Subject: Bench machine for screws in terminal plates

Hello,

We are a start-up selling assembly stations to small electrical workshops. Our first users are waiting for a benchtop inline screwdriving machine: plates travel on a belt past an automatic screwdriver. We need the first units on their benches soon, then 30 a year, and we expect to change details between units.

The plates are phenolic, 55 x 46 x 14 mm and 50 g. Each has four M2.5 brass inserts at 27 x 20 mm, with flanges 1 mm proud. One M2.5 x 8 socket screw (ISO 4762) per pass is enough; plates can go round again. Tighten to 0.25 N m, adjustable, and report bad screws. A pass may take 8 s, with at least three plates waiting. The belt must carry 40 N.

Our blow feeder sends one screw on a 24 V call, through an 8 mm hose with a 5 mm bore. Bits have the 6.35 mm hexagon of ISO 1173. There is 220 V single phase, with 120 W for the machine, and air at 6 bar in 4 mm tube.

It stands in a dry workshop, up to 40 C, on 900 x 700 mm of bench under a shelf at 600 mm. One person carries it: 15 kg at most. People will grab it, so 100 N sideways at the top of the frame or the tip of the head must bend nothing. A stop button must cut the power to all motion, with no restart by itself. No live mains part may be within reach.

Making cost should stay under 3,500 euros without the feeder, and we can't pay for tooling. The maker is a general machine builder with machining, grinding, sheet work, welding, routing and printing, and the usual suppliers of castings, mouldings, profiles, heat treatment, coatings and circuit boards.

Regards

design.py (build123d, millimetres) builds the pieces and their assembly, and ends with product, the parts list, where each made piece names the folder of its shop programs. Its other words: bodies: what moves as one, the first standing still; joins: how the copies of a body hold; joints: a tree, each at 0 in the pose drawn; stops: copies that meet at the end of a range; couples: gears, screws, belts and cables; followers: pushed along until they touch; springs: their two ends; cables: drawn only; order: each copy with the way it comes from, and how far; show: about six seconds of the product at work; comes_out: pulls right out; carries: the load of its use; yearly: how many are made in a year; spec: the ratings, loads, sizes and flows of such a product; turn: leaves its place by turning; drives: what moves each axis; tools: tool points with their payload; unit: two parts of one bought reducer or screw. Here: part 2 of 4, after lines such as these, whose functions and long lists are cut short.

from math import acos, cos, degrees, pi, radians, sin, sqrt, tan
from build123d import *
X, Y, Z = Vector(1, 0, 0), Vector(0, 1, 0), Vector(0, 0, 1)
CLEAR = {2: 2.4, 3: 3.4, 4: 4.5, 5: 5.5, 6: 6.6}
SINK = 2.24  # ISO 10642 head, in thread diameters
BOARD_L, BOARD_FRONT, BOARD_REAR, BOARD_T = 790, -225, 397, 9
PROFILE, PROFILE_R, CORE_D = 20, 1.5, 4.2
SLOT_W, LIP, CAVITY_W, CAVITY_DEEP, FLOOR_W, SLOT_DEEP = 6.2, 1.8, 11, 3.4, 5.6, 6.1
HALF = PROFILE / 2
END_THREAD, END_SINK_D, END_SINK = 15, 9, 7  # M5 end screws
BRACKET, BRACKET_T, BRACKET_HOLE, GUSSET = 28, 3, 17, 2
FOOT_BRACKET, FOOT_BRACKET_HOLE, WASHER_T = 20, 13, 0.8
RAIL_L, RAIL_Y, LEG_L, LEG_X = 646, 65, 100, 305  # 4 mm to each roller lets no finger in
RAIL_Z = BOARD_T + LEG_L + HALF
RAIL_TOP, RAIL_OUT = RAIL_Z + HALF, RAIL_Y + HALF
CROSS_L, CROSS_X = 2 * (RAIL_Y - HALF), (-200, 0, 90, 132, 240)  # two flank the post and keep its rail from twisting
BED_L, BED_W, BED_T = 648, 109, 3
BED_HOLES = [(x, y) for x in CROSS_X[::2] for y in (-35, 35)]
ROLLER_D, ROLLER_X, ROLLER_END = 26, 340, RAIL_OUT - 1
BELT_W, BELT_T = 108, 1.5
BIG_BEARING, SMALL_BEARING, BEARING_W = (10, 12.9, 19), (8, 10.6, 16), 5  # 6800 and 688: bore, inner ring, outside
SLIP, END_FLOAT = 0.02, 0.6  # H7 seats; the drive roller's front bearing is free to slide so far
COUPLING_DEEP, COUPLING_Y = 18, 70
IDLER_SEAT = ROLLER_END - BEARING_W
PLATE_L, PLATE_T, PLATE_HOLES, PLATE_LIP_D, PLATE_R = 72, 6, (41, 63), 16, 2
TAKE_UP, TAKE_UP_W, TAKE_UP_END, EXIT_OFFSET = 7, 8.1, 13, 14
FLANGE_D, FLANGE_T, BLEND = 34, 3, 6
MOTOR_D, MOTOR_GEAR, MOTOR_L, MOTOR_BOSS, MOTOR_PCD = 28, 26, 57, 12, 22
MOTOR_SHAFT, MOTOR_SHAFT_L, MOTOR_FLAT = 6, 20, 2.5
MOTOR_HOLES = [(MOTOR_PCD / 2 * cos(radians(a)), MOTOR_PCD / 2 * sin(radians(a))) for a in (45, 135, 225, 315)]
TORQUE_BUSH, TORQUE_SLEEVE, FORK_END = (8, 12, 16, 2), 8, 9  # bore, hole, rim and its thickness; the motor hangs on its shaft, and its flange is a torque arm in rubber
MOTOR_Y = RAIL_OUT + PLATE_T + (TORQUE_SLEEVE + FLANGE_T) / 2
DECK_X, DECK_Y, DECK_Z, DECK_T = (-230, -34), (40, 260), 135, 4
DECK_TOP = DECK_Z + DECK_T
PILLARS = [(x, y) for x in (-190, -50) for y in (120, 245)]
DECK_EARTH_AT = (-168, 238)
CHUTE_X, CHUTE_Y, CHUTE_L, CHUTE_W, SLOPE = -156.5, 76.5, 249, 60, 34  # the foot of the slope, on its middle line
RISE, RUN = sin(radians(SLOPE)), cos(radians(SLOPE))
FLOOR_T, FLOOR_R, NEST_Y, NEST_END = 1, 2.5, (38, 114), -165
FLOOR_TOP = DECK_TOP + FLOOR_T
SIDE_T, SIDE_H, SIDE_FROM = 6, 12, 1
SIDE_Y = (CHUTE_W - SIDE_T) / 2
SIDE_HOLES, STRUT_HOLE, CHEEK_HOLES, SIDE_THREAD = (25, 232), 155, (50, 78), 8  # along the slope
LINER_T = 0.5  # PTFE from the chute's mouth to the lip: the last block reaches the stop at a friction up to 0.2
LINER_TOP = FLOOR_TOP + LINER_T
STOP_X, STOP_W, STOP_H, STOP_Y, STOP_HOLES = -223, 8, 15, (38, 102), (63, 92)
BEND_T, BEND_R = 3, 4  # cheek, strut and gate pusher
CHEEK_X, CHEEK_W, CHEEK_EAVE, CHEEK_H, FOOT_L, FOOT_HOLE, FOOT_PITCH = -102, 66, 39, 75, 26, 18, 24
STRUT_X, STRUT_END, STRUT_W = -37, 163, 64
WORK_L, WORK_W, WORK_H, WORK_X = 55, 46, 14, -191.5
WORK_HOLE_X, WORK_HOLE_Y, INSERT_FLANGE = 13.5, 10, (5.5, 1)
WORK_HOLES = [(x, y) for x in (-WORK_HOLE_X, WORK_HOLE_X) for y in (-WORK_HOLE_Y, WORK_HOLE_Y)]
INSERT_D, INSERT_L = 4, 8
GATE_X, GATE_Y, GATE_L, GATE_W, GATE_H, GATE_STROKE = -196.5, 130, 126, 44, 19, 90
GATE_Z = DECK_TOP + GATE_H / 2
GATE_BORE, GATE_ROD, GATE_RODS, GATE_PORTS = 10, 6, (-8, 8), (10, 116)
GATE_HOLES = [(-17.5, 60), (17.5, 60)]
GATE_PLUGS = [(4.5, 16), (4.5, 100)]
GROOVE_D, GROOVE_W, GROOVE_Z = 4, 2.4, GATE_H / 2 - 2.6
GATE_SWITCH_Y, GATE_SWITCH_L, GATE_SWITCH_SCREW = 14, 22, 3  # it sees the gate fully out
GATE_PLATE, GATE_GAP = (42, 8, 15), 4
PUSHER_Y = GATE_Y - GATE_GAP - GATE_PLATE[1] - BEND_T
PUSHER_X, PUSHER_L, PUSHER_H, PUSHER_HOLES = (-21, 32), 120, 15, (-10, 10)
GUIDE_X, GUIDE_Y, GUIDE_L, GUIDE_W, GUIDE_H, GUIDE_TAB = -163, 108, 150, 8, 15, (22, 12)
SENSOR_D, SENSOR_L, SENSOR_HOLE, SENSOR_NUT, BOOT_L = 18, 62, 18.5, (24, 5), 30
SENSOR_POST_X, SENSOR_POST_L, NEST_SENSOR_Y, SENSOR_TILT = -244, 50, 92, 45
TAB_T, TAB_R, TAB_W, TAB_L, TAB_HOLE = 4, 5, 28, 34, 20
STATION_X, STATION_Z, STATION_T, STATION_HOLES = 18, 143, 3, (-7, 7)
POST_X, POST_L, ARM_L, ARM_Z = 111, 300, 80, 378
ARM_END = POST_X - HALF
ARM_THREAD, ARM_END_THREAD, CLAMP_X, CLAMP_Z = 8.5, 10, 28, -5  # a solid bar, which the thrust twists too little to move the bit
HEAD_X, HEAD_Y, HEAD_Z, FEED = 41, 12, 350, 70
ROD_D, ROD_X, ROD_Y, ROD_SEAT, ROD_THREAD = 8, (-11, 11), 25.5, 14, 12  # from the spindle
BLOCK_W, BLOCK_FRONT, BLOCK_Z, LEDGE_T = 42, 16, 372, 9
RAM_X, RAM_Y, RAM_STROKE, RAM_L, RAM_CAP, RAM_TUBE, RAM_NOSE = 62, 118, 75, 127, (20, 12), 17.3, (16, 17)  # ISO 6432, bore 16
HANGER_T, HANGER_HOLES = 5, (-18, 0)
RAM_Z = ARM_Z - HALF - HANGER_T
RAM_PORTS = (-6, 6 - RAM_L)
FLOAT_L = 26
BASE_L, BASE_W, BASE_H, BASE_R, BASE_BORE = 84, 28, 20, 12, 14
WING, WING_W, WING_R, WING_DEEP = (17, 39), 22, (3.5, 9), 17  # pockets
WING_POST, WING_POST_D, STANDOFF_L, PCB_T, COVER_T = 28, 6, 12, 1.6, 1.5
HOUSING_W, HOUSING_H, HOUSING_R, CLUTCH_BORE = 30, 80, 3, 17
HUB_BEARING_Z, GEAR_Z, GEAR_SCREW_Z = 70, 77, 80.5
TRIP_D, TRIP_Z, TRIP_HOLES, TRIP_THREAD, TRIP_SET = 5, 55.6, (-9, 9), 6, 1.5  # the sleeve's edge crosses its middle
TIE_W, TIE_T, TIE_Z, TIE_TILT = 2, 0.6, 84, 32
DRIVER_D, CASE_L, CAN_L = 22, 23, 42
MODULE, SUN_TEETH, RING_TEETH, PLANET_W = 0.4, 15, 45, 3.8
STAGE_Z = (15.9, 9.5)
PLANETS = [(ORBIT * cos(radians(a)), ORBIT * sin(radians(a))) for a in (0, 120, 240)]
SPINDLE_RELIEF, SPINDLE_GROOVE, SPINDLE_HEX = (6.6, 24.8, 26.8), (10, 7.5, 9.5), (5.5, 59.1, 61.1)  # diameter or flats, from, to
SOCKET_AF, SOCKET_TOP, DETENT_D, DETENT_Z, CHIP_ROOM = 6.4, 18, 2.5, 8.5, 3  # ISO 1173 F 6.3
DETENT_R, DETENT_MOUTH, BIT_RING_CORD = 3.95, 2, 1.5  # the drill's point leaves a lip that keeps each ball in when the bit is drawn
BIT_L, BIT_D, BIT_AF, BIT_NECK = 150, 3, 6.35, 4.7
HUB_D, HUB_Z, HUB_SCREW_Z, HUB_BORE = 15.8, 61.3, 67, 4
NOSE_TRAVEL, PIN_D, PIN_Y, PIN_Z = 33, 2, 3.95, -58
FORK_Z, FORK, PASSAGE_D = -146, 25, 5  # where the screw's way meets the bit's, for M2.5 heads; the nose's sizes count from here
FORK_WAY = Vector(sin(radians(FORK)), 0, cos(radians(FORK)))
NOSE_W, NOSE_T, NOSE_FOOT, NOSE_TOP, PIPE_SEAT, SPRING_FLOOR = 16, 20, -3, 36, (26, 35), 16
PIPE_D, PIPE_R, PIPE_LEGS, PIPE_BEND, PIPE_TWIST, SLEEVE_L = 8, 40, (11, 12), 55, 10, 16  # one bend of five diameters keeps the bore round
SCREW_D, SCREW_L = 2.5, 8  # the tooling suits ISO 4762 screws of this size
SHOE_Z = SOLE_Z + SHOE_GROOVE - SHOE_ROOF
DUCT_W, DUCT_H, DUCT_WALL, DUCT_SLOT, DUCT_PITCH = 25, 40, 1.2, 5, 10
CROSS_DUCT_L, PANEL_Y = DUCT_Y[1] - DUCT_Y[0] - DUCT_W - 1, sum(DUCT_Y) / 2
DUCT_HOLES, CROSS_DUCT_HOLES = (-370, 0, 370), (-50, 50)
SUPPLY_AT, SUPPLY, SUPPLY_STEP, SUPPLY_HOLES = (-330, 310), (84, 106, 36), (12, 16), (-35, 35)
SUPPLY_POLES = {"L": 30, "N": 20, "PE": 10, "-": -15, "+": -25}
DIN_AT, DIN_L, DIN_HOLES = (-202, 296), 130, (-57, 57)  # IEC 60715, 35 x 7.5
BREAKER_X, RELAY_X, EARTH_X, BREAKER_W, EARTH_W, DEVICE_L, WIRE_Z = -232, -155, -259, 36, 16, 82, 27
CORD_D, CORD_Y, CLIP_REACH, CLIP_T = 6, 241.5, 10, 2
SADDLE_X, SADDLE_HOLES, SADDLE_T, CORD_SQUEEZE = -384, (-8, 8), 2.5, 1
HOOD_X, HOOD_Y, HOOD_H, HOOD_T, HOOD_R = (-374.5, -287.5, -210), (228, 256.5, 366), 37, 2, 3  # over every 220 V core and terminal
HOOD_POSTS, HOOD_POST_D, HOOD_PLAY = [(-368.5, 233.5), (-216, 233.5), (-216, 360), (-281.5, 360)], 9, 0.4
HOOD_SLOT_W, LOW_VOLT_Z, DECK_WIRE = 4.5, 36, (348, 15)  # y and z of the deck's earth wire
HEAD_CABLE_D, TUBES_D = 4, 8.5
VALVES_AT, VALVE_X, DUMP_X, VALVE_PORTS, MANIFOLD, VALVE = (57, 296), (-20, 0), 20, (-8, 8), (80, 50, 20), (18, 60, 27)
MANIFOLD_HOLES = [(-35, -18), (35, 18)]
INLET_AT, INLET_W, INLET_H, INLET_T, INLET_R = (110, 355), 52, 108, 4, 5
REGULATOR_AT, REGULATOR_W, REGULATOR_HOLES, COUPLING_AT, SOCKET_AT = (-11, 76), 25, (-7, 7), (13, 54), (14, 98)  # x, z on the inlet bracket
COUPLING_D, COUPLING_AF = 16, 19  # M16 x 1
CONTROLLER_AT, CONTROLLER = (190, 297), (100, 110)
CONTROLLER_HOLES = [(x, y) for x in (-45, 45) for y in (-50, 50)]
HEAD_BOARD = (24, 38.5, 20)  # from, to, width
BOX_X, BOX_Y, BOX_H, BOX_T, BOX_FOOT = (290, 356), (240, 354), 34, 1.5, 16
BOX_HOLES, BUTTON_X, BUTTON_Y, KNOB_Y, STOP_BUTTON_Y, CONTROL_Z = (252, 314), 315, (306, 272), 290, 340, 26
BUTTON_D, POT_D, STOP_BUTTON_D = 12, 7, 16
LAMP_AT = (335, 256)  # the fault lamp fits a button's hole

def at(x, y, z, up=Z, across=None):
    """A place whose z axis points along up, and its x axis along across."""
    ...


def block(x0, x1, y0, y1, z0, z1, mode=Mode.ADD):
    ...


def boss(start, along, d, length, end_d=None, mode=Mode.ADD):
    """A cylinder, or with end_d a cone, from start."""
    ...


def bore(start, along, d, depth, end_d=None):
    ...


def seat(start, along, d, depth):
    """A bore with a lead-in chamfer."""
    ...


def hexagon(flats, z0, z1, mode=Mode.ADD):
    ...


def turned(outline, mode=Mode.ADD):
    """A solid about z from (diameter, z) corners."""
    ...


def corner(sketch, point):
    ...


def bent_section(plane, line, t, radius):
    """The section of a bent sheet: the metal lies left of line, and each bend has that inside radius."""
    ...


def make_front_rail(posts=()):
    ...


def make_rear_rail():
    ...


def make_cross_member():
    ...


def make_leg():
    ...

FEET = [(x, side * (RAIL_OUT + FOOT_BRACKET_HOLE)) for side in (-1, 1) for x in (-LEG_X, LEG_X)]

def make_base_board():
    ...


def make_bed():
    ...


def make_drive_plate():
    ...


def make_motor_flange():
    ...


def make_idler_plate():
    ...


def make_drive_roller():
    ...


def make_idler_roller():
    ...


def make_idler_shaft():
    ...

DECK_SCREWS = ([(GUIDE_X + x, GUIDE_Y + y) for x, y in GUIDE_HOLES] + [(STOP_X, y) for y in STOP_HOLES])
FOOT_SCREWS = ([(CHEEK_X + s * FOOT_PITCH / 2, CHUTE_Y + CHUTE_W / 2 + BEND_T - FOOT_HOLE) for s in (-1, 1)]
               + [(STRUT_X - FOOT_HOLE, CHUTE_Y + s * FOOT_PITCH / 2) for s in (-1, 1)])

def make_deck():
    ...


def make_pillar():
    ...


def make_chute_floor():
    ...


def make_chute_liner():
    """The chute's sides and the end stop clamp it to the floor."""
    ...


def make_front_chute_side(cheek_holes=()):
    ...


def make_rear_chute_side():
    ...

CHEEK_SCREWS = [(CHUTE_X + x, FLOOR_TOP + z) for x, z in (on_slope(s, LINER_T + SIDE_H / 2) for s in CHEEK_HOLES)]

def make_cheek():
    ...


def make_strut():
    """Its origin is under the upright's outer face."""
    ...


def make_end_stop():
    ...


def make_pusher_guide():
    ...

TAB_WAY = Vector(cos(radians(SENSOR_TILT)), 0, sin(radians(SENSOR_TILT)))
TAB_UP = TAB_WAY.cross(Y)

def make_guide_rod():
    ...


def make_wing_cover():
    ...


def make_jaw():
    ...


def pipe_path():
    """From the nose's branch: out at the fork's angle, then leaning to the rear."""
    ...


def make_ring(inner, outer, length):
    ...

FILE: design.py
def make_head_board():
    start, end, width = HEAD_BOARD
    with BuildPart() as board:
        with BuildSketch() as plan:
            with Locations((start - WING_POST, 0)):
                Rectangle(end - start, width, align=(Align.MIN, Align.CENTER))
            fillet(plan.vertices().group_by(Axis.X)[-1], 8)
            Circle(1.6, mode=Mode.SUBTRACT)
        extrude(amount=PCB_T)
    return board.part


# Control panel

def make_controller():
    with BuildPart() as board:
        with BuildSketch():
            RectangleRounded(*CONTROLLER, PLATE_R)
            with Locations(*CONTROLLER_HOLES):
                Circle(1.6, mode=Mode.SUBTRACT)
        extrude(amount=PCB_T)
    return board.part


def make_control_box():
    """A hood with open ends for the wires; its origin is the front end of the right wall's foot."""
    width, length = BOX_X[1] - BOX_X[0], BOX_Y[1] - BOX_Y[0]
    with BuildPart() as hood:
        extrude(bent_section(Plane.XZ, [(BOX_FOOT, BOX_T), (0, BOX_T), (0, BOX_H), (-width, BOX_H), (-width, 0)], BOX_T, BOX_T), amount=length, dir=Y)
        for x, y in [(BUTTON_X, y) for y in BUTTON_Y] + [LAMP_AT]:
            bore((x - BOX_X[1], y - BOX_Y[0], BOX_H), -Z, BUTTON_D + 0.4, BOX_T)
        for y, d in ((KNOB_Y, POT_D), (STOP_BUTTON_Y, STOP_BUTTON_D)):
            bore((0, y - BOX_Y[0], CONTROL_Z - BOARD_T), -X, d + 0.4, BOX_T)
        for y in BOX_HOLES:
            bore((BOX_FOOT - 6, y - BOX_Y[0], 0), Z, 4, BOX_T)
    return hood.part


def make_inlet_bracket():
    with BuildPart() as bracket:
        extrude(bent_section(Plane.YZ, [(-FOOT_L, 0), (0, 0), (0, INLET_H)], INLET_T, INLET_R), amount=INLET_W / 2, both=True)
        for x in (-FOOT_PITCH / 2, FOOT_PITCH / 2):
            bore((x, -FOOT_HOLE, 0), Z, 4, INLET_T)
        for x in REGULATOR_HOLES:
            bore((REGULATOR_AT[0] + x, 0, REGULATOR_AT[1]), -Y, CLEAR[3], INLET_T)
        for (x, z), d in ((COUPLING_AT, COUPLING_D + 0.4), (SOCKET_AT, 8.4)):
            bore((x, 0, z), -Y, d, INLET_T)
    return bracket.part


def make_mains_hood():
    """Open below; breaker and earth terminal stand through its window, and it is set down over the finished wiring."""
    (left, step, right), (front, shoulder, rear) = HOOD_X, HOOD_Y
    with BuildPart() as hood:
        with BuildSketch() as plan:
            Polygon((left, front), (right, front), (right, rear), (step, rear), (step, shoulder), (left, shoulder), align=None)
            fillet([corner(plan, point) for point in ((left, front), (right, front), (right, rear), (step, rear))], HOOD_R)
        extrude(amount=HOOD_H)
        with BuildSketch():
            offset(plan.sketch, -HOOD_T, kind=Kind.INTERSECTION)
        extrude(amount=HOOD_H - HOOD_T, mode=Mode.SUBTRACT)
        for x, y in HOOD_POSTS:
            boss((x, y, 0), Z, HOOD_POST_D, HOOD_H)
            bore((x, y, 0), Z, 4, HOOD_H)
        block(EARTH_X - EARTH_W / 2 - HOOD_PLAY, BREAKER_X + BREAKER_W / 2 + HOOD_PLAY, DIN_AT[1] - DEVICE_L / 2 - HOOD_PLAY, DIN_AT[1] + DEVICE_L / 2 + HOOD_PLAY, 0, HOOD_H, Mode.SUBTRACT)
        block(left + HOOD_T, step + HOOD_T, shoulder - HOOD_T, shoulder, 0, SUPPLY_STEP[1] + 1, Mode.SUBTRACT)  # the supply's terminal strip
        for x, top in ((SUPPLY_AT[0] + SUPPLY_POLES["+"], LOW_VOLT_Z), (SUPPLY_AT[0] + SUPPLY_POLES["-"], LOW_VOLT_Z), (EARTH_X + 4, WIRE_Z)):
            block(x - HOOD_SLOT_W / 2, x + HOOD_SLOT_W / 2, front, front + HOOD_T, 0, top + HOOD_SLOT_W / 2 - BOARD_T, Mode.SUBTRACT)
        for x, y, width, top in ((left, CORD_Y, CORD_D + 1, CORD_D + 1), (right - HOOD_T, DIN_AT[1], 36, 8), (right - HOOD_T, DECK_WIRE[0], HOOD_SLOT_W, 8.5)):  # cord, rail and earth wire
            block(x, x + HOOD_T, y - width / 2, y + width / 2, 0, top, Mode.SUBTRACT)
    return hood.part


# Bought: fasteners and bearings

CAP_HEADS = {2: (3.8, 1.5), 2.5: (4.5, 2), 3: (5.5, 2.5), 4: (7, 3), 5: (8.5, 4)}  # ISO 4762: head, key
BUTTON_KEYS = {3: 2, 4: 2.5, 5: 3}  # ISO 7380 and ISO 10642


def shank(d, length):
    return [(0.76 * d, -length), (d, 0.12 * d - length)]


def make_cap_screw(d, length):
    head, key = CAP_HEADS[d]
    with BuildPart() as screw:
        turned([*shank(d, length), (d, 0), (head, 0), (head, 0.9 * d), (head - 0.16 * d, d)])
        hexagon(key, 0.45 * d, d, Mode.SUBTRACT)
    return screw.part


def make_button_screw(d, length):
    with BuildPart() as screw:
        turned([*shank(d, length), (d, 0), (1.9 * d, 0), (1.9 * d, 0.08 * d), (1.72 * d, 0.22 * d), (0.8 * d, 0.55 * d)])
        hexagon(BUTTON_KEYS[d], 0.22 * d, d, Mode.SUBTRACT)
    return screw.part


def make_flat_screw(d, length):
    with BuildPart() as screw:
        turned([*shank(d, length), (d, (1 - SINK) * d / 2), (SINK * d, 0)])
        hexagon(BUTTON_KEYS[d], -0.44 * d, 0, Mode.SUBTRACT)
    return screw.part


def make_set_screw(d, length):
    with BuildPart() as screw:
        turned([*shank(d, length), (d, 0)])
        hexagon(d / 2, -d / 2, 0, Mode.SUBTRACT)
    return screw.part


def make_panel_screw(length=9.5):
    with BuildPart() as screw:
        turned([(0.7, -length), (3.5, 2.8 - length), (3.5, 0), (6.6, 0), (6.6, 1.7), (4.5, 2.9)])
        block(-1.8, 1.8, -0.4, 0.4, 1.4, 3, Mode.SUBTRACT)
        block(-0.4, 0.4, -1.8, 1.8, 1.4, 3, Mode.SUBTRACT)
    return screw.part


def make_nut(d, flats, height):
    bevel = min(0.05 * flats, height / 4)
    with BuildPart() as nut:
        hexagon(flats, 0, height)
        turned([(0.98 * flats, 0), (1.16 * flats, bevel), (1.16 * flats, height - bevel), (0.98 * flats, height)], Mode.INTERSECT)
        Hole(d / 2)
    return nut.part


def make_lock_nut():
    with BuildPart() as nut:
        add(make_nut(3, 5.5, 2.4))
        boss((0, 0, 2.4), Z, 5.2, 1.6, 4.4)
        Hole(3 / 2)
    return nut.part


def make_slot_nut(d):
    with BuildPart() as nut:
        with BuildSketch(Plane.YZ):
            Polygon((0, -3.1), (3.4, -3.1), (5, -1.5), (5, 0), (2.9, 0), (2.9, 1.3), (0, 1.3), align=None)
            mirror(about=Plane.YZ)
        extrude(amount=4.5, both=True)
        Hole(d / 2)
    return nut.part


def make_male_standoff():
    with BuildPart() as standoff:
        hexagon(5.5, 0, STANDOFF_L)
        boss((0, 0, STANDOFF_L), Z, 3, 6)
        bore((0, 0, 0), Z, 3, 6)
    return standoff.part


def make_corner_bracket(size=BRACKET, hole=BRACKET_HOLE):
    with BuildPart() as bracket:
        with BuildSketch(Plane.XZ):
            Polygon((0, 0), (size, 0), (size, BRACKET_T), (BRACKET_T, size), (0, size), align=None)
        extrude(amount=HALF, both=True)
        block(BRACKET_T, size, GUSSET - HALF, HALF - GUSSET, BRACKET_T, size, Mode.SUBTRACT)
        bore((hole, 0, 0), Z, CLEAR[4], BRACKET_T)
        bore((0, 0, hole), X, CLEAR[4], BRACKET_T)
    return bracket.part


def make_pin(length):
    with BuildPart() as pin:
        turned([(PIN_D - 0.4, 0), (PIN_D + 0.02, 0.2), (PIN_D + 0.02, length - 0.2), (PIN_D - 0.4, length)])
        Hole(PIN_D / 2 - 0.4)
    return pin.part


def make_ball(d):
    with BuildPart() as ball:
        Sphere(d / 2)
    return ball.part


def make_bit_ring():
    with BuildPart() as ring:
        Torus((SPINDLE_GROOVE[0] + BIT_RING_CORD) / 2, BIT_RING_CORD / 2)
    return ring.part


def make_bit():
    with BuildPart() as bit:
        hexagon(BIT_AF, -25, 0)
        boss((0, 0, -25), -Z, BIT_D, BIT_L - 30)
        boss((0, 0, 5 - BIT_L), -Z, BIT_D, 2, 2.4)
        hexagon(1.98, -BIT_L, 3 - BIT_L)
        with Locations((0, 0, DETENT_Z - SOCKET_TOP)):
            Torus(BIT_NECK / 2 + 1.3, 1.3, mode=Mode.SUBTRACT)
    return bit.part


def make_belt():
    with BuildPart() as belt:
        with BuildSketch(Plane.XZ):
            SlotCenterToCenter(2 * ROLLER_X, ROLLER_D + 2 * BELT_T)
            SlotCenterToCenter(2 * ROLLER_X, ROLLER_D, mode=Mode.SUBTRACT)
        extrude(amount=BELT_W / 2, both=True)
    return belt.part


def make_workpiece():
    with BuildPart() as work:
        block(-WORK_L / 2, WORK_L / 2, -WORK_W / 2, WORK_W / 2, 0, WORK_H)
        with Locations(*WORK_HOLES):
            Hole(INSERT_D / 2)
    return work.part


def make_work_insert():
    flange_d, flange_t = INSERT_FLANGE
    with BuildPart() as insert:
        turned([(INSERT_D + 0.04, -INSERT_L), (INSERT_D + 0.04, 0), (flange_d, 0), (flange_d, flange_t)])
        seat((0, 0, flange_t), -Z, SCREW_D, flange_t + INSERT_L)
    return insert.part


def make_torque_bush():
    inner, hole, rim, rim_t = TORQUE_BUSH
    with BuildPart() as bush:
        with Locations((0, 0, rim_t / 2), (0, 0, -FLANGE_T - rim_t / 2)):
            Cylinder(rim / 2, rim_t)
        fillet(bush.edges(), 0.4 * rim_t)
        boss((0, 0, 0), -Z, hole, FLANGE_T)
        Hole(inner / 2)
        fillet(bush.edges().filter_by(GeomType.CIRCLE).filter_by(lambda e: abs(e.radius - inner / 2) < 0.01), 0.2 * rim_t)
    return bush.part


# Bought: motors and cylinders

def make_belt_motor():
    with BuildPart() as motor:
        turned([(10, -MOTOR_L - 3), (10, -MOTOR_L), (MOTOR_D - 2, -MOTOR_L), (MOTOR_D - 0.4, 1 - MOTOR_L), (MOTOR_D - 0.4, -MOTOR_GEAR - 1), (MOTOR_D - 2, -MOTOR_GEAR),
                (MOTOR_D, -MOTOR_GEAR), (MOTOR_D, 0), (MOTOR_BOSS, 0), (MOTOR_BOSS, 1.6), (MOTOR_BOSS - 0.8, 2)])
        bore((0, 0, 2), -Z, MOTOR_SHAFT + 0.1, 12.1)
        for x, y in MOTOR_HOLES:
            bore((x, y, 0), -Z, 3, 6)
    return motor.part


def make_belt_motor_shaft():
    with BuildPart() as shaft:
        turned([(MOTOR_SHAFT, -10), (MOTOR_SHAFT, MOTOR_SHAFT_L - 0.4), (MOTOR_SHAFT - 0.8, MOTOR_SHAFT_L)])
        block(MOTOR_FLAT, 4, -4, 4, 6, MOTOR_SHAFT_L, Mode.SUBTRACT)
    return shaft.part


def gear_plan(z, teeth, below, above, thicker):
    """Involute teeth of 20 degrees that reach so many modules below and above the pitch circle."""
    pitch_r = MODULE * teeth / 2
    base_r, root_r, tip_r = pitch_r * cos(radians(20)), pitch_r - below * MODULE, pitch_r + above * MODULE
    start_r = max(base_r, root_r)

    def involute(r):
        angle = acos(min(base_r / r, 1))
        return tan(angle) - angle

    def flank(tooth, side, r):
        angle = 2 * pi * tooth / teeth + side * ((pi * MODULE / 2 + thicker) / (2 * pitch_r) + involute(pitch_r) - involute(r))
        return r * cos(angle), r * sin(angle)

    with BuildSketch(Plane.XY.offset(z)) as plan:
        with BuildLine():
            for k in range(teeth):
                for side in (-1, 1):
                    ThreePointArc(*[flank(k, side, r) for r in (start_r, pitch_r, tip_r)])
                    if root_r < start_r:
                        Line(flank(k, side, root_r), flank(k, side, start_r))
                Line(flank(k, -1, tip_r), flank(k, 1, tip_r))
                Line(flank(k, 1, root_r), flank(k + 1, -1, root_r))
        make_face()
    return plan.sketch


def pinion(z, width):
    extrude(gear_plan(z, SUN_TEETH, 1.25, 0.85, -0.05), amount=width, dir=Z)


def carrier(z):
    """A disc with three pins, for planets that start at z."""
    boss((0, 0, z - 0.1), -Z, 16, 2)
    for x, y in PLANETS:
        boss((x, y, z - 0.1), Z, PIN_D, PLANET_W + 0.2)


def make_gear_case():
    with BuildPart() as case:
        turned([(DRIVER_D - 1, 0), (DRIVER_D, 0.5), (DRIVER_D, CASE_L)])
        extrude(gear_plan(7.3, RING_TEETH, 0.6, 1.25, 0.05), amount=CASE_L, dir=Z, mode=Mode.SUBTRACT)
        bore((0, 0, CASE_L), -Z, 20, 3)
        Hole(HUB_BORE / 2 + 0.03)
        for way in (X, -X):
            bore(way * (DRIVER_D / 2) + Z * (GEAR_SCREW_Z - GEAR_Z), -way, 3, 5)
    return case.part


def make_output_carrier():
    with BuildPart() as output:
        carrier(STAGE_Z[1])
        boss((0, 0, -12), Z, HUB_BORE, 20)
        block(1.5, 3, -3, 3, -12, -4, Mode.SUBTRACT)
    return output.part


def make_middle_carrier():
    with BuildPart() as middle:
        carrier(STAGE_Z[0])
        pinion(STAGE_Z[1], 5)
    return middle.part


def make_planet():
    with BuildPart() as planet:
        pinion(0, PLANET_W)
        Hole(PIN_D / 2 + 0.02)
    return planet.part


def make_driver_motor():
    with BuildPart() as can:
        turned([(20, -3), (20, 0), (DRIVER_D, 0), (DRIVER_D, CAN_L - 1), (DRIVER_D - 2, CAN_L), (7, CAN_L), (7, CAN_L + 1.5)])
        bore((0, 0, 3), Z, 16.6, CAN_L - 7)
        bore((0, 0, -3), Z, 2.06, CAN_L + 2)
    return can.part


def make_driver_rotor():
    with BuildPart() as rotor:
        pinion(STAGE_Z[0], PLANET_W)
        turned([(d, CASE_L + z) for d, z in ((2, -4), (2, 4), (16, 4), (16, 30), (6, 31), (6, 37), (2, 37), (2, CAN_L - 1.1))])  # armature and commutator
    return rotor.part


def make_feed_cylinder():
    cap_d, cap_l = RAM_CAP
    with BuildPart() as body:
        turned([(cap_d - 1, -RAM_L), (cap_d, 0.5 - RAM_L), (cap_d, cap_l - RAM_L), (RAM_TUBE, cap_l - RAM_L + 1), (RAM_TUBE, -cap_l - 1), (cap_d, -cap_l), (cap_d, 0),
                (RAM_NOSE[0], 0), (RAM_NOSE[0], RAM_NOSE[1] - 1), (RAM_NOSE[0] - 2, RAM_NOSE[1])])
        bore((0, 0, -cap_l), -Z, 16, RAM_L - 2 * cap_l)
        bore((0, 0, -cap_l), Z, 6.1, cap_l + RAM_NOSE[1])
        for z, way in zip(RAM_PORTS, (-Z, Z)):
            bore((0, cap_d / 2, z), -Y, 5, 5)
            bore((0, 5.5, z), way, 1.5, cap_l / 2 + 1)
    return body.part


def make_feed_piston():
    low, high = RAM_CAP[1] - RAM_L + RAM_STROKE, -RAM_CAP[1] - 0.05
    with BuildPart() as piston:
        turned([(15.9, low), (15.9, high), (6, high), (6, RAM_STROKE + 37.4), (4.8, RAM_STROKE + 38)])
    return piston.part


def make_floating_joint():
    with BuildPart() as joint:
        hexagon(10, 0, 9)
        turned([(9, 9), (16, 11), (16, FLOAT_L - 1), (14, FLOAT_L), (6, FLOAT_L), (6, FLOAT_L + 17)])
        bore((0, 0, 0), Z, 6, 10)
    return joint.part


def make_gate_cylinder():
    with BuildPart() as body:
        block(-GATE_W / 2, GATE_W / 2, 0, GATE_L, -GATE_H / 2, GATE_H / 2)
        chamfer(body.edges().filter_by(Axis.Y), 0.8)
        block(-GROOVE_W / 2, GROOVE_W / 2, 0, GATE_L, GROOVE_Z, GATE_H / 2, Mode.SUBTRACT)  # switch groove
        bore((0, 0, GROOVE_Z), Y, GROOVE_D, GATE_L)
        for x in GATE_RODS:
            bore((x, 0, 0), Y, GATE_ROD + 0.1, 20)
            bore((x, 20, 0), Y, GATE_BORE, GATE_STROKE + 10.2)
        for x, y in GATE_HOLES:
            bore((x, y, GATE_H / 2), -Z, CLEAR[3], GATE_H)
            bore((x, y, GATE_H / 2), -Z, 6, 3)
        for y in GATE_PORTS:
            bore((-GATE_W / 2, y, 0), X, 5, 5)
        for x, y in GATE_PLUGS:
            bore((x, y, GATE_H / 2), -Z, 4, 4)
    return body.part


def make_gate_rods():
    width, thick, high = GATE_PLATE
    with BuildPart() as rods:
        block(-width / 2, width / 2, -GATE_GAP - thick, -GATE_GAP, -high / 2, high / 2)
        for x in GATE_RODS:
            boss((x, -GATE_GAP, 0), Y, GATE_ROD, GATE_GAP + GATE_STROKE + 25)
            boss((x, GATE_STROKE + 20.1, 0), Y, GATE_BORE - 0.1, 10)
        for x in PUSHER_HOLES:
            bore((x, -GATE_GAP - thick, 0), Y, 3, 6.5)
    return rods.part


# Bought: air parts

def make_restrictor():
    """An elbow with a needle: the thread points to -z, the tube leaves along x."""
    with BuildPart() as elbow:
        turned([(5, -4), (5, 0), (9, 0), (9, 14), (3, 14), (3, 18), (6, 18), (6, 22)])
        boss((0, 0, 8), X, 8.5, 18)
        bore((18, 0, 8), -X, 4.1, 12)
        bore((18, 0, 8), -X, 2, 18)
        bore((0, 0, -4), Z, 2.4, 13.5)
    return elbow.part


def make_fitting():
    with BuildPart() as fitting:
        hexagon(9, 0, 4)
        turned([(5, -4), (5, 0), (8.5, 0), (8.5, 14), (7, 14), (7, 15), (9, 15), (9, 16)])
        bore((0, 0, 16), -Z, 4.1, 12)
        Hole(1.25)
    return fitting.part


def make_manifold():
    """The base with its two 5/2 valves and two sintered silencers."""
    length, width, high = MANIFOLD
    with BuildPart() as manifold:
        block(-length / 2, length / 2, -width / 2, width / 2, 0, high)
        for x in VALVE_X:
            block(x - VALVE[0] / 2, x + VALVE[0] / 2, -VALVE[1] / 2, VALVE[1] / 2, high, high + VALVE[2])
            for y in VALVE_PORTS:
                bore((x, y, high + VALVE[2]), -Z, 5, 6)
        for y in (-12, 12):
            boss((-length / 2, y, high / 2), -X, 11, 6, 8)
        bore((DUMP_X, width / 2, high / 2), -Y, 5, 6)
        for x, y in MANIFOLD_HOLES:
            bore((x, y, 0), Z, 4, 9)
    return manifold.part


def make_dump_valve():
    """The first station on the manifold: without current it shuts the inlet and vents both valves' supply."""
    with BuildPart() as valve:
        block(-VALVE[0] / 2, VALVE[0] / 2, -VALVE[1] / 2, VALVE[1] / 2, 0, VALVE[2])
        boss((0, VALVE_PORTS[1], VALVE[2]), Z, 6, 3)  # soft-start screw
    return valve.part


def make_valve_coil():
    with BuildPart() as coil:
        block(-VALVE[0] / 2, VALVE[0] / 2, -28, 0, 0, VALVE[2] - 2)
        fillet(coil.edges().filter_by(Axis.Y), 2)
        boss((0, -6, VALVE[2] - 2), Z, 4, 1.5)  # hand override
    return coil.part


def make_regulator():
    half = REGULATOR_W / 2
    with BuildPart() as regulator:
        block(-half, half, -half, half, -half, half)
        turned([(6, -62), (6, -54), (16, -52), (23, -44), (23, half), (18, half), (18, 24), (21, 24), (20, 44)])  # drain, bowl, bonnet and knob
        for way in (X, -X, -Y):
            bore(way * half, -way, 5, 6)
        for x in REGULATOR_HOLES:
            bore((x, half, 0), -Y, 3, 7)
    return regulator.part


def make_gauge():
    with BuildPart() as gauge:
        hexagon(10, 0, 4)
        turned([(5, -4), (5, 4), (23, 4), (23, 15), (22, 16)])
        bore((0, 0, 16), -Z, 20, 0.6)  # window
    return gauge.part


def make_hose_coupling():
    with BuildPart() as coupling:
        hexagon(COUPLING_AF, 0, 5)
        turned([(COUPLING_D, -22), (COUPLING_D, 0), (15, 0), (15, 16)])
        bore((0, 0, 16), -Z, PIPE_D + 0.1, 16)
        bore((0, 0, -22), Z, PIPE_D + 0.1, 16)
        Hole(PASSAGE_D / 2)
    return coupling.part


# Bought: sensors and electrics

def make_barrel_sensor():
    with BuildPart() as sensor:
        turned([(SENSOR_D - 1, 0), (SENSOR_D, 0.5), (SENSOR_D, SENSOR_L - 3), (SENSOR_D - 5, SENSOR_L)])
        bore((0, 0, 0), Z, 14, 0.8)  # lens
    return sensor.part


def make_sensor_boot():
    with BuildPart() as boot:
        turned([(11, 0), (11, 6), (7.5, 8), (6, BOOT_L)])
        Hole(1.8)
    return boot.part


def make_exit_sensor():
    with BuildPart() as sensor:
        block(-7, 7, 0, 10, -7, 23)
        fillet(sensor.edges().filter_by(Axis.Y), 1.5)
        bore((0, 0, 0), Y, CLEAR[3], 10)
        bore((0, 0, 18), Y, 6, 0.6)  # lens
    return sensor.part


def make_trip_switch():
    with BuildPart() as switch:
        with BuildSketch():
            SlotOverall(24, 8)
            with Locations(*[(x, 0) for x in TRIP_HOLES]):
                SlotCenterToCenter(TRIP_SET, CLEAR[2], rotation=90, mode=Mode.SUBTRACT)
        extrude(amount=3)
        boss((0, 0, 0), -Z, TRIP_D, 6.4)
        block(-3, 3, -3, 3, 3, 7)
    return switch.part


def make_reed_switch():
    with BuildPart() as switch:
        block(RAM_TUBE / 2, RAM_TUBE / 2 + 6, -3, 3, -9, 9)
    return switch.part


def make_gate_switch():
    with BuildPart() as switch:
        boss((0, 0, 0), Y, GROOVE_D - 0.05, GATE_SWITCH_L)
        block(-1.1, 1.1, 0, GATE_SWITCH_L, 0, GATE_H / 2 - GROOVE_Z)
        bore((0, GATE_SWITCH_SCREW, GROOVE_D), -Z, 2, 2 * GROOVE_D)
    return switch.part


def make_screw_sensor():
    with BuildPart() as sensor:
        turned([(16, -10), (18, -9), (18, 9), (16, 10)])
        block(0, 14, -4, 4, -8, 8)
        Hole(PIPE_D / 2 + 0.05)
    return sensor.part


def make_switch_band():
    with BuildPart() as band:
        with BuildSketch() as inside:
            Circle(RAM_TUBE / 2)
            Rectangle(RAM_TUBE / 2 + 6, 6, align=(Align.MIN, Align.CENTER))
        with BuildSketch() as strap:
            offset(inside.sketch, TIE_T)
            add(inside.sketch, mode=Mode.SUBTRACT)
        extrude(strap.sketch, amount=2.5, both=True)
    return band.part


def make_grommet(d):
    with BuildPart() as grommet:
        turned([(d, WING_DEEP - 1.5), (d + 1, WING_DEEP), (d, WING_DEEP), (d, BASE_H), (d + 1.4, BASE_H), (d + 1.4, BASE_H + 1), (d, BASE_H + 1.5)])
        bore((0, 0, 0), Z, d - 1.6, 2 * BASE_H)
    return grommet.part


def make_ferrite():
    with BuildPart() as ferrite:
        turned([(7, -11), (13, -7), (13, 7), (7, 11)])
        Hole(2.1)
    return ferrite.part


def make_lead_tie():
    """Round the housing, the motor's lead and the head cable."""
    with BuildPart() as tie:
        with BuildSketch() as inside:
            with Locations((2.5, 0)):
                RectangleRounded(HOUSING_W + 5, BASE_W, HOUSING_R)
        with BuildSketch() as band:
            offset(inside.sketch, TIE_T)
            add(inside.sketch, mode=Mode.SUBTRACT)
        extrude(band.sketch, amount=TIE_W)
    return tie.part


def make_cross_tie():
    """Slanting round the housing's shoulder and the motor; its rear run passes over the other tie."""
    front, rear, left, right = -BASE_W / 2, BASE_W / 2 + TIE_T, -HOUSING_W / 2, DRIVER_D / 2
    with BuildPart() as tie:
        with BuildSketch():
            with Locations(((left + right) / 2, (front + rear) / 2)):
                RectangleRounded(right - left + 2 * TIE_T, rear - front + 2 * TIE_T, HOUSING_R + TIE_T)
                RectangleRounded(right - left, rear - front, HOUSING_R, mode=Mode.SUBTRACT)
        extrude(amount=HOUSING_W, both=True)
        Box(3 * HOUSING_W, 3 * HOUSING_W, TIE_W, rotation=(0, -TIE_TILT, 0), mode=Mode.INTERSECT)
    return tie.part

def make_tube_tie():
    """Round the gate's two tubes."""
    with BuildPart() as tie:
        with BuildSketch():
            SlotOverall(TUBES_D + 2 * TIE_T, TUBES_D / 2 + 2 * TIE_T)
            with Locations((0, TUBES_D / 4)):
                Rectangle(3, 3, align=(Align.CENTER, Align.MIN))
            SlotOverall(TUBES_D, TUBES_D / 2, mode=Mode.SUBTRACT)
        extrude(amount=TIE_W / 2, both=True)
    return tie.part


def make_duct(length, holes):
    half, top = DUCT_W / 2, DUCT_H - DUCT_WALL
    with BuildPart() as duct:
        with BuildSketch(Plane.YZ):
            Polygon((0, 0), (half, 0), (half, top - 5), (half - 2, top - 4), (half - 2, top - 2), (half - DUCT_WALL, top - 2), (half - DUCT_WALL, top), (half - 3.2, top),
                    (half - 3.2, top - 4.8), (half - DUCT_WALL, top - 5.8), (half - DUCT_WALL, 1.5), (0, 1.5), align=None)
            mirror(about=Plane.YZ)
        extrude(amount=length / 2, both=True)
        with BuildSketch(Plane.XY.offset(8)):
            with GridLocations(DUCT_PITCH, 0, int(length // DUCT_PITCH) - 1, 1):
                Rectangle(DUCT_SLOT, 2 * DUCT_W)
        extrude(amount=top - 14, mode=Mode.SUBTRACT)
        for x in holes:
            bore((x, 0, 0), Z, 4, 1.5)
    return duct.part


def make_duct_lid(length):
    half, top = DUCT_W / 2, DUCT_H - DUCT_WALL
    with BuildPart() as lid:
        with BuildSketch(Plane.YZ):
            Polygon((0, top), (half - DUCT_WALL, top), (half - DUCT_WALL, top - 2), (half - 1.7, top - 2), (half - DUCT_WALL, top - 3.8), (half, top - 3.8), (half, DUCT_H), (0, DUCT_H), align=None)
            mirror(about=Plane.YZ)
        extrude(amount=length / 2, both=True)
    return lid.part


def make_supply_cover():
    width, length, high = SUPPLY
    with BuildPart() as cover:
        block(-width / 2, width / 2, -length / 2, length / 2, 0, high)
        block(1 - width / 2, width / 2 - 1, 1 - length / 2, length / 2 - 1, 0, high - 0.8, Mode.SUBTRACT)
        block(1 - width / 2, width / 2 - 1, -length, 0, 0, SUPPLY_STEP[1], Mode.SUBTRACT)
        with BuildSketch(Plane.XY.offset(high)):
            with HexLocations(4, 11, 11):
                Circle(2.5)
        extrude(amount=-1, mode=Mode.SUBTRACT)
    return cover.part


def make_supply_chassis():
    """Base, board, transformer, capacitors and the terminal strip."""
    width, length, _ = SUPPLY
    step, high = SUPPLY_STEP
    with BuildPart() as chassis:
        block(1 - width / 2, width / 2 - 1, -length / 2 - step, length / 2 - 1, 0, 8)
        block(-36, 36, -length / 2 - step, -length / 2, 8, high)
        block(-16, 16, 0, 30, 8, 31)
        for x, y, d in ((28, 32, 18), (-28, -20, 10), (-28, -34, 10)):
            boss((x, y, 8), Z, d, 22)
        for x in SUPPLY_POLES.values():
            bore((x, -(length + step) / 2, high), -Z, 6, 4)
        for y in SUPPLY_HOLES:
            bore((0, y, 0), Z, 3, 4)
    return chassis.part


def make_din_rail():
    with BuildPart() as rail:
        with BuildSketch(Plane.YZ):
            Polygon((0, 0), (13.5, 0), (13.5, 6.5), (17.5, 6.5), (17.5, 7.5), (12.5, 7.5), (12.5, 1), (0, 1), align=None)
            mirror(about=Plane.YZ)
        extrude(amount=DIN_L / 2, both=True)
        for x in DIN_HOLES:
            bore((x, 0, 0), Z, 4, 1)
    return rail.part


def make_rail_device(width, high, pole, lever=False):
    """A DIN 43880 case that clips on the rail, with two terminals at each end."""
    with BuildPart() as device:
        block(-width / 2, width / 2, -DEVICE_L / 2, DEVICE_L / 2, 2, high * 0.7)
        block(-width / 2, width / 2, -22.5, 22.5, 2, high)
        block(-width, width, -16.5, 16.5, 0, 7.5, Mode.SUBTRACT)
        block(-width, width, -17.5, 17.5, 6.5, 7.5, Mode.SUBTRACT)
        if lever:
            block(3 - width / 2, width / 2 - 3, -12, -5, high, high + 7)
        for x in (-pole, pole):
            for side in (-1, 1):
                bore((x, side * DEVICE_L / 2, WIRE_Z - BOARD_T), Y * -side, 4.5, 8)
                bore((x, side * (DEVICE_L / 2 - 7), high * 0.7), -Z, 5, 4)
    return device.part


def make_cord_saddle():
    """Its two screws squeeze the cord's sheath against the board."""
    arch = CORD_D - CORD_SQUEEZE
    with BuildPart() as saddle:
        with BuildSketch(Plane.YZ):
            Rectangle(2 * SADDLE_HOLES[1] + 8, SADDLE_T, align=(Align.CENTER, Align.MIN))
            Rectangle(CORD_D + 3.2, arch + SADDLE_T, align=(Align.CENTER, Align.MIN))
            Rectangle(CORD_D, arch, align=(Align.CENTER, Align.MIN), mode=Mode.SUBTRACT)
        extrude(amount=4, both=True)
        for y in SADDLE_HOLES:
            bore((0, y, 0), Z, 3.8, SADDLE_T)
    return saddle.part


def make_cord_clip(d):
    with BuildPart() as clip:
        boss((-5, 0, d / 2 + 1), X, d + 2, 10)
        block(-5, 5, 0, CLIP_REACH + 5, 0, CLIP_T)
        bore((-5, 0, d / 2 + 1), X, d, 10)
        bore((0, CLIP_REACH, 0), Z, 4.3, CLIP_T)
    return clip.part


def make_earth_tag():
    with BuildPart() as tag:
        boss((0, 0, 0), Z, 8, 0.8)
        block(-2, 2, 0, 9, 0, 0.8)
        boss((0, 8, 2.2), Y, 4, 7)
        Hole(4.3 / 2)
    return tag.part


def make_panel_unit(outline):
    with BuildPart() as unit:
        turned(outline)
    return unit.part


PUSH_BUTTON = [(9, -15), (9, -11), (BUTTON_D, -11), (BUTTON_D, 0), (18, 0), (17, 2), (11, 2), (11, 3.5)]
FAULT_LAMP = [(9, -15), (9, -11), (BUTTON_D, -11), (BUTTON_D, 0), (15, 0), (15, 1.5), (10, 1.5), (8, 4)]
POTENTIOMETER = [(16, -11), (16, -BOX_T), (POT_D, -BOX_T), (POT_D, 5), (6, 5), (6, 15)]
STOP_SWITCH = [(15, -30), (15, -12), (STOP_BUTTON_D, -12), (STOP_BUTTON_D, 0), (21, 0), (21, 7)]
FEEDER_SOCKET = [(8, -9), (8, 0), (11, 0), (11, 2.5), (8, 2.5), (8, 10)]  # IEC 61076-2-104
MUSHROOM = [(14, 7), (14, 15), (30, 17), (30, 23), (26, 26), (14, 28)]


def make_knob():
    with BuildPart() as knob:
        turned([(20, 5.5), (20, 8), (16, 9), (14, 24), (12, 25)])
        bore((0, 0, 5.5), Z, 6, 9.5)
    return knob.part


def make_mains_plug():
    with BuildPart() as plug:
        turned([(9, 0), (12, 18), (30, 30), (36, 32), (36, 50)])
        for x in (-9.5, 9.5):
            boss((x, 0, 50), Z, 4.8, 19)  # CEE 7/7
    return plug.part


# Places

def under(screws, held):
    """The slot nuts of screws that hold so thick a piece on a profile."""
    return [screw * Location((0, 0, -held - LIP)) for screw in screws]


SIDES = (-1, 1)
ON_BASE, ON_UPRIGHT = at(BRACKET_HOLE, 0, BRACKET_T), at(BRACKET_T, 0, BRACKET_HOLE, X, Z)
LEG_BRACKETS = [at(end * (LEG_X - HALF), side * RAIL_Y, RAIL_Z - HALF, -Z, X * -end) for side in SIDES for end in SIDES]
FOOT_BRACKETS = [at(end * LEG_X, side * RAIL_OUT, BOARD_T, Z, Y * side) for side in SIDES for end in SIDES]
POST_BRACKETS = [at(POST_X + HALF, RAIL_Y, RAIL_TOP), at(SENSOR_POST_X - HALF, RAIL_Y, RAIL_TOP, Z, -X)]
ARM_BRACKETS = [at(ARM_END, RAIL_Y, ARM_Z + side * HALF, Z * side, -X) for side in SIDES]
LEG_SCREWS = [place * hole for hole in (ON_BASE, ON_UPRIGHT) for place in LEG_BRACKETS] + [place * at(BRACKET_T, 0, FOOT_BRACKET_HOLE, X, Z) for place in FOOT_BRACKETS]
POST_SCREWS = [place * hole for hole in (ON_BASE, ON_UPRIGHT) for place in POST_BRACKETS]
ARM_SCREWS = [place * hole for hole in (ON_BASE, ON_UPRIGHT) for place in ARM_BRACKETS]
STATION_SCREWS = [at(STATION_X + x, RAIL_OUT + STATION_T, RAIL_Z, Y) for x in STATION_HOLES]
PLATE_SCREWS = [at(end * (ROLLER_X - x), side * (RAIL_OUT + PLATE_T), RAIL_Z, Y * side) for end, side in ((1, 1), (1, -1), (-1, -1), (-1, 1)) for x in PLATE_HOLES]
TORQUE_POINT = PLATE_SCREWS.pop(-2)
LEDGE_SCREWS = [at(HEAD_X + x, RAIL_Y, ARM_Z + HALF + LEDGE_T) for x in ROD_X]
HANGER_SCREWS = [at(RAM_X + x, RAIL_Y, RAM_Z, -Z) for x in HANGER_HOLES]
BED_SCREWS = [at(x, y, RAIL_TOP + BED_T, Z, Y) for x, y in BED_HOLES]
CROSS_SCREWS = [at(x, side * (RAIL_OUT - END_SINK), RAIL_Z, Y * side) for side in SIDES for x in CROSS_X]
RAIL_NUTS = under(LEG_SCREWS[:4] + POST_SCREWS[:2] + STATION_SCREWS, BRACKET_T) + under(PLATE_SCREWS + [TORQUE_POINT], PLATE_T)
EARTH_POINTS = [at(-LEG_X - HALF, RAIL_Y, 60, -X, Z), at(*DECK_EARTH_AT, DECK_Z, -Z, -X)]  # conveyor and deck
POST_CLAMP, ARM_CLAMP = at(ARM_END, RAIL_Y, 306, -X, Y), at(CLAMP_X, RAIL_OUT, ARM_Z + CLAMP_Z + CLIP_REACH, Y, X)
CLAMP_SCREWS = [clamp * at(0, CLIP_REACH, CLIP_T, Z, slot) for clamp, slot in ((POST_CLAMP, Y), (ARM_CLAMP, X))]
WIRING_NUTS = under(EARTH_POINTS[:1], 0) + under(CLAMP_SCREWS[:1], CLIP_T)
DRIVE, IDLER, MOTOR = at(-ROLLER_X, 0, RAIL_Z, Y, Z), at(ROLLER_X, 0, RAIL_Z, Y), at(-ROLLER_X, MOTOR_Y, RAIL_Z, -Y, Z)
DRIVE_BEARINGS = [at(-ROLLER_X, END_FLOAT - RAIL_OUT, RAIL_Z, -Y), at(-ROLLER_X, RAIL_OUT, RAIL_Z, Y)]
IDLER_BEARINGS = [at(ROLLER_X, side * IDLER_SEAT, RAIL_Z, Y * side) for side in SIDES]

CHUTE = at(CHUTE_X, CHUTE_Y, FLOOR_TOP, (-RISE, 0, RUN), (RUN, 0, RISE))
CHUTE_UP = CHUTE.z_axis.direction
GATE = at(GATE_X, GATE_Y, GATE_Z)
GATE_ELBOWS = [GATE * at(-GATE_W / 2, y, 0, -X, Z) for y in GATE_PORTS]
WORK_Y = PUSHER_Y - WORK_W / 2
WORKS = [at(WORK_X, WORK_Y, LINER_TOP)] + [CHUTE * at(SIDE_FROM + (k + 0.5) * WORK_L, 0, LINER_T) for k in range(3)]
TAB_AT = Vector(SENSOR_POST_X + HALF + 4, NEST_SENSOR_Y, RAIL_TOP + SENSOR_POST_L)
NEST_EYE, STATION_EYE = at(*(TAB_AT + TAB_WAY * TAB_HOLE), TAB_UP), at(STATION_X, RAIL_OUT, STATION_Z, Y)
SENSORS = [NEST_EYE * at(0, 0, -8), STATION_EYE * at(0, 0, -PROFILE)]
SENSOR_NUTS = [eye * at(0, 0, z) for eye, t in ((NEST_EYE, TAB_T), (STATION_EYE, STATION_T)) for z in (t, -SENSOR_NUT[1])]

HEAD, RAM, ABOUT = at(HEAD_X, HEAD_Y, HEAD_Z), at(RAM_X, RAM_Y, RAM_Z), [at(0, 0, 0), at(0, 0, 0, Z, -X)]
GEAR, NOSE = HEAD * at(0, 0, GEAR_Z), HEAD * at(0, 0, FORK_Z)
RAM_ELBOWS = [RAM * at(0, RAM_CAP[0] / 2, z, Y, -Z) for z in RAM_PORTS]
GEAR_SCREWS = [HEAD * turn * at(HOUSING_W / 2, 0, GEAR_SCREW_Z, X) for turn in ABOUT]
PIPE = NOSE * Location(FORK_WAY * PIPE_SEAT[0])
PIPE_END, PIPE_WAY = PIPE.position + pipe_path()[1], pipe_path()[2]
SHOE = NOSE * at(WORK_HOLE_X, -WORK_HOLE_Y, SHOE_Z)
HOSE_RUN = Vector(90, 108, 280), Vector(INLET_AT[0] + COUPLING_AT[0], 250, BOARD_T + COUPLING_AT[1])
SCREW_SENSOR = at(*(HOSE_RUN[0] * 0.8 + HOSE_RUN[1] * 0.2), HOSE_RUN[0] - HOSE_RUN[1], (HOSE_RUN[0] - HOSE_RUN[1]).cross(X))
TUBE_RUN = Vector(-168, 138, 330), Vector(-94, 112, 353.5)
TUBE_TIE = at(*(TUBE_RUN[0] * 0.65 + TUBE_RUN[1] * 0.35), TUBE_RUN[1] - TUBE_RUN[0], (TUBE_RUN[1] - TUBE_RUN[0]).cross(Y))

VALVES, INLET = at(*VALVES_AT, BOARD_T), at(*INLET_AT, BOARD_T)
REGULATOR = INLET * at(REGULATOR_AT[0], -INLET_T - REGULATOR_W / 2, REGULATOR_AT[1])
VALVE_FITTINGS = [VALVES * at(x, y, MANIFOLD[2] + VALVE[2]) for x in VALVE_X for y in VALVE_PORTS]
REGULATOR_FITTINGS = [REGULATOR * at(side * REGULATOR_W / 2, 0, 0, X * side) for side in SIDES]
CHECK_VALVE = VALVES * at(DUMP_X, MANIFOLD[1] / 2, MANIFOLD[2] / 2, Y)
COUPLING = INLET * at(COUPLING_AT[0], -INLET_T, COUPLING_AT[1], -Y)
FEEDER = INLET * at(SOCKET_AT[0], 0, SOCKET_AT[1], Y)
BUTTONS = [at(BUTTON_X, y, BOARD_T + BOX_H) for y in BUTTON_Y]
LAMP = at(*LAMP_AT, BOARD_T + BOX_H)
KNOB, STOP_BUTTON = at(BOX_X[1], KNOB_Y, CONTROL_Z, X), at(BOX_X[1], STOP_BUTTON_Y, CONTROL_Z, X)
CABLE_RUN = Vector(184, 53, 329), Vector(135, 45, 311)
FERRITE = Location(Plane(CABLE_RUN[0] * 0.55 + CABLE_RUN[1] * 0.45, z_dir=CABLE_RUN[0] - CABLE_RUN[1]))
PLUG = at(-570, 292, 18, (-2, -1, 0), (1, -2, 0))
FOOT_NUT_Z = BOARD_T + BRACKET_T

if __name__ == "__main__":
    corner_bracket, slot_nut, bed_nut, nut_m4 = make_corner_bracket(), make_slot_nut(4), make_slot_nut(3), make_nut(4, 7, 3.2)
    button = {size: make_button_screw(*size) for size in ((3, 6), (3, 8), (3, 10), (4, 6), (4, 8), (4, 10), (4, 12), (4, 16), (4, 20), (5, 12), (5, 30))}
    flat = {size: make_flat_screw(*size) for size in ((3, 8), (3, 12), (3, 16), (4, 12), (4, 14), (4, 16), (4, 20))}
    cap = {size: make_cap_screw(*size) for size in ((2, 8), (3, 16), (3, 20), (3, 25), (4, 16), (5, 25))}
    big_inner, big_outer = make_ring(*BIG_BEARING[:2], BEARING_W), make_ring(BIG_BEARING[1] + 0.1, BIG_BEARING[2], BEARING_W)
    small_inner, small_outer = make_ring(*SMALL_BEARING[:2], BEARING_W), make_ring(SMALL_BEARING[1] + 0.1, SMALL_BEARING[2], BEARING_W)
    cross_member, leg, pillar, drive_plate, idler_plate = make_cross_member(), make_leg(), make_pillar(), make_drive_plate(), make_idler_plate()
    workpiece, work_insert, restrictor, fitting, panel_screw = make_workpiece(), make_work_insert(), make_restrictor(), make_fitting(), make_panel_screw()
    sensor, sensor_boot, sensor_nut = make_barrel_sensor(), make_sensor_boot(), make_nut(SENSOR_D, *SENSOR_NUT)
    guide_rod, wing_cover, jaw, planet, washer = make_guide_rod(), make_wing_cover(), make_jaw(), make_planet(), make_ring(4.3, 9, WASHER_T)
    duct, cross_duct, standoff = make_duct(BOARD_L, DUCT_HOLES), make_duct(CROSS_DUCT_L, CROSS_DUCT_HOLES), make_nut(3, 5.5, STANDOFF_L)
    assembly = Compound(children=[
        Location((0, 0, 0)) * make_base_board(),  # Base board-1
        at(-RAIL_L / 2, -RAIL_Y, RAIL_Z, X, -Y) * make_front_rail(),  # Front rail-1
        at(-RAIL_L / 2, RAIL_Y, RAIL_Z, X, Y) * make_rear_rail(),  # Rear rail-1
        *[at(x, -CROSS_L / 2, RAIL_Z, Y) * cross_member for x in CROSS_X],  # Cross member
        *[place * cap[5, 25] for place in CROSS_SCREWS + [at(x, RAIL_Y, RAIL_Z - HALF + END_SINK, -Z) for x in (POST_X, SENSOR_POST_X)]],  # End screw
        *[place * slot_nut for place in RAIL_NUTS + under(LEG_SCREWS[4:] + POST_SCREWS[2:] + ARM_SCREWS[2:], BRACKET_T) + WIRING_NUTS],  # Slot nut
        *[place * corner_bracket for place in LEG_BRACKETS + POST_BRACKETS + ARM_BRACKETS],  # Corner bracket
        *[place * make_corner_bracket(FOOT_BRACKET, FOOT_BRACKET_HOLE) for place in FOOT_BRACKETS],  # Foot bracket
        *[place * button[4, 8] for place in LEG_SCREWS + POST_SCREWS + ARM_SCREWS[2:] + STATION_SCREWS],  # Bracket screw
        *[at(end * LEG_X, side * RAIL_Y, BOARD_T) * leg for side in SIDES for end in SIDES],  # Leg
        *[at(x, y, 0, -Z) * flat[4, 20] for x, y in PILLARS],  # Board bolt
        *[at(x, y, 0, -Z) * flat[4, 16] for x, y in FEET],  # Foot bolt
        *[at(x, y, FOOT_NUT_Z) * nut_m4 for x, y in FEET],  # Nut
        *[place * make_ring(4.3, 8, 0.5) for place in EARTH_POINTS],  # Toothed washer
        *[place * at(0, 0, 0.5) * make_earth_tag() for place in EARTH_POINTS],  # Earth tag
        *[place * at(0, 0, 1.3) * button[4, 6] for place in EARTH_POINTS],  # Earth screw
        at(0, 0, RAIL_TOP) * make_bed(),  # Bed-1
        *[place * flat[3, 8] for place in BED_SCREWS],  # Bed screw
        *[place * bed_nut for place in under(BED_SCREWS, BED_T)],  # Bed nut
        *[at(-ROLLER_X, side * RAIL_OUT, RAIL_Z, Y * side) * drive_plate for side in SIDES],  # Drive plate
        *[at(ROLLER_X, side * RAIL_OUT, RAIL_Z, Y * side, -X) * idler_plate for side in SIDES],  # Idler plate
        *[place * washer for place in PLATE_SCREWS + CLAMP_SCREWS],  # Washer
        *[place * at(0, 0, WASHER_T) * button[4, 12] for place in PLATE_SCREWS],  # Plate screw
        *[place * button[4, 12] for place in HANGER_SCREWS],  # Hanger screw
        *[place * button[4, 16] for place in LEDGE_SCREWS],  # Ledge screw
        TORQUE_POINT * make_ring(4.3, TORQUE_BUSH[0], TORQUE_SLEEVE),  # Torque sleeve-1
        TORQUE_POINT * at(0, 0, (TORQUE_SLEEVE + FLANGE_T) / 2) * make_torque_bush(),  # Torque bush-1
        TORQUE_POINT * at(0, 0, TORQUE_SLEEVE) * make_ring(4.3, 12, 1),  # Large washer-1
        TORQUE_POINT * at(0, 0, TORQUE_SLEEVE + 1) * button[4, 20],  # Flange screw-1
        at(-ROLLER_X, MOTOR_Y - FLANGE_T, RAIL_Z, Y) * make_motor_flange(),  # Motor flange-1
        MOTOR * make_belt_motor(),  # Belt motor-1
        MOTOR * make_belt_motor_shaft(),  # Belt motor shaft-1
        *[MOTOR * at(x, y, FLANGE_T) * flat[3, 8] for x, y in MOTOR_HOLES],  # Motor screw
        DRIVE * make_drive_roller(),  # Drive roller-1
        DRIVE * at(MOTOR_FLAT + 10, 0, COUPLING_Y, X) * make_set_screw(4, 10),  # Set screw-1
        IDLER * make_idler_roller(),  # Idler roller-1
        IDLER * make_idler_shaft(),  # Idler shaft-1
        *[place * big_inner for place in DRIVE_BEARINGS + [HEAD * at(0, 0, BASE_H)]],  # Bearing 6800 inner ring
        *[place * big_outer for place in DRIVE_BEARINGS + [HEAD * at(0, 0, BASE_H)]],  # Bearing 6800 outer ring
        *[place * small_inner for place in IDLER_BEARINGS + [HEAD * at(0, 0, HUB_BEARING_Z)]],  # Bearing 688 inner ring
        *[place * small_outer for place in IDLER_BEARINGS + [HEAD * at(0, 0, HUB_BEARING_Z)]],  # Bearing 688 outer ring
        *[place * at(0, 0, BEARING_W) * make_ring(8.1, 10.5, 1) for place in IDLER_BEARINGS],  # Idler shim
        *[at(ROLLER_X + TAKE_UP_END, side * (RAIL_OUT + PLATE_T / 2), RAIL_Z, X) * cap[3, 20] for side in SIDES],  # Tension screw
        at(0, 0, RAIL_Z) * make_belt(),  # Belt-1
        at(ROLLER_X - EXIT_OFFSET, RAIL_OUT + PLATE_T, RAIL_Z) * make_exit_sensor(),  # Exit sensor-1
        at(ROLLER_X - EXIT_OFFSET, RAIL_OUT + PLATE_T + 10, RAIL_Z, Y) * cap[3, 16],  # Exit sensor screw-1

        at(DECK_X[0], DECK_Y[0], DECK_Z) * make_deck(),  # Deck-1
        *[at(x, y, BOARD_T) * pillar for x, y in PILLARS],  # Pillar
        *[at(x, y, DECK_TOP) * flat[4, 12] for x, y in PILLARS],  # Pillar screw
        at(CHUTE_X, CHUTE_Y, FLOOR_TOP) * make_chute_floor(),  # Chute floor-1
        CHUTE * at(0, -SIDE_Y, LINER_T) * make_front_chute_side(),  # Front chute side-1
        CHUTE * at(0, SIDE_Y, LINER_T) * make_rear_chute_side(),  # Rear chute side-1
        at(CHUTE_X, CHUTE_Y, FLOOR_TOP) * make_chute_liner(),  # Chute liner-1
        *[CHUTE * at(x, side * SIDE_Y, -FLOOR_T, -Z) * button[3, 8] for x in SIDE_HOLES for side in SIDES],  # Chute screw
        *[at(x, CHUTE_Y + CHUTE_W / 2 + BEND_T, z, Y) * button[3, 8] for x, z in CHEEK_SCREWS],  # Chute screw
        *[CHUTE * at(STRUT_HOLE, side * SIDE_Y, -FLOOR_T - BEND_T, -Z) * button[3, 10] for side in SIDES],  # Strut screw
        at(CHEEK_X, CHUTE_Y + CHUTE_W / 2 + BEND_T, DECK_TOP) * make_cheek(),  # Cheek-1
        at(STRUT_X, CHUTE_Y, DECK_TOP) * make_strut(),  # Strut-1
        *[at(x, y, DECK_Z, -Z) * button[3, 8] for x, y in FOOT_SCREWS],  # Chute screw
        at(STOP_X, STOP_Y[0], LINER_TOP) * make_end_stop(),  # End stop-1
        at(GUIDE_X, GUIDE_Y, DECK_TOP) * make_pusher_guide(),  # Pusher guide-1
        *[at(x, y, DECK_Z, -Z) * button[4, 12] for x, y in DECK_SCREWS],  # Deck screw
        GATE * make_gate_cylinder(),  # Gate cylinder-1
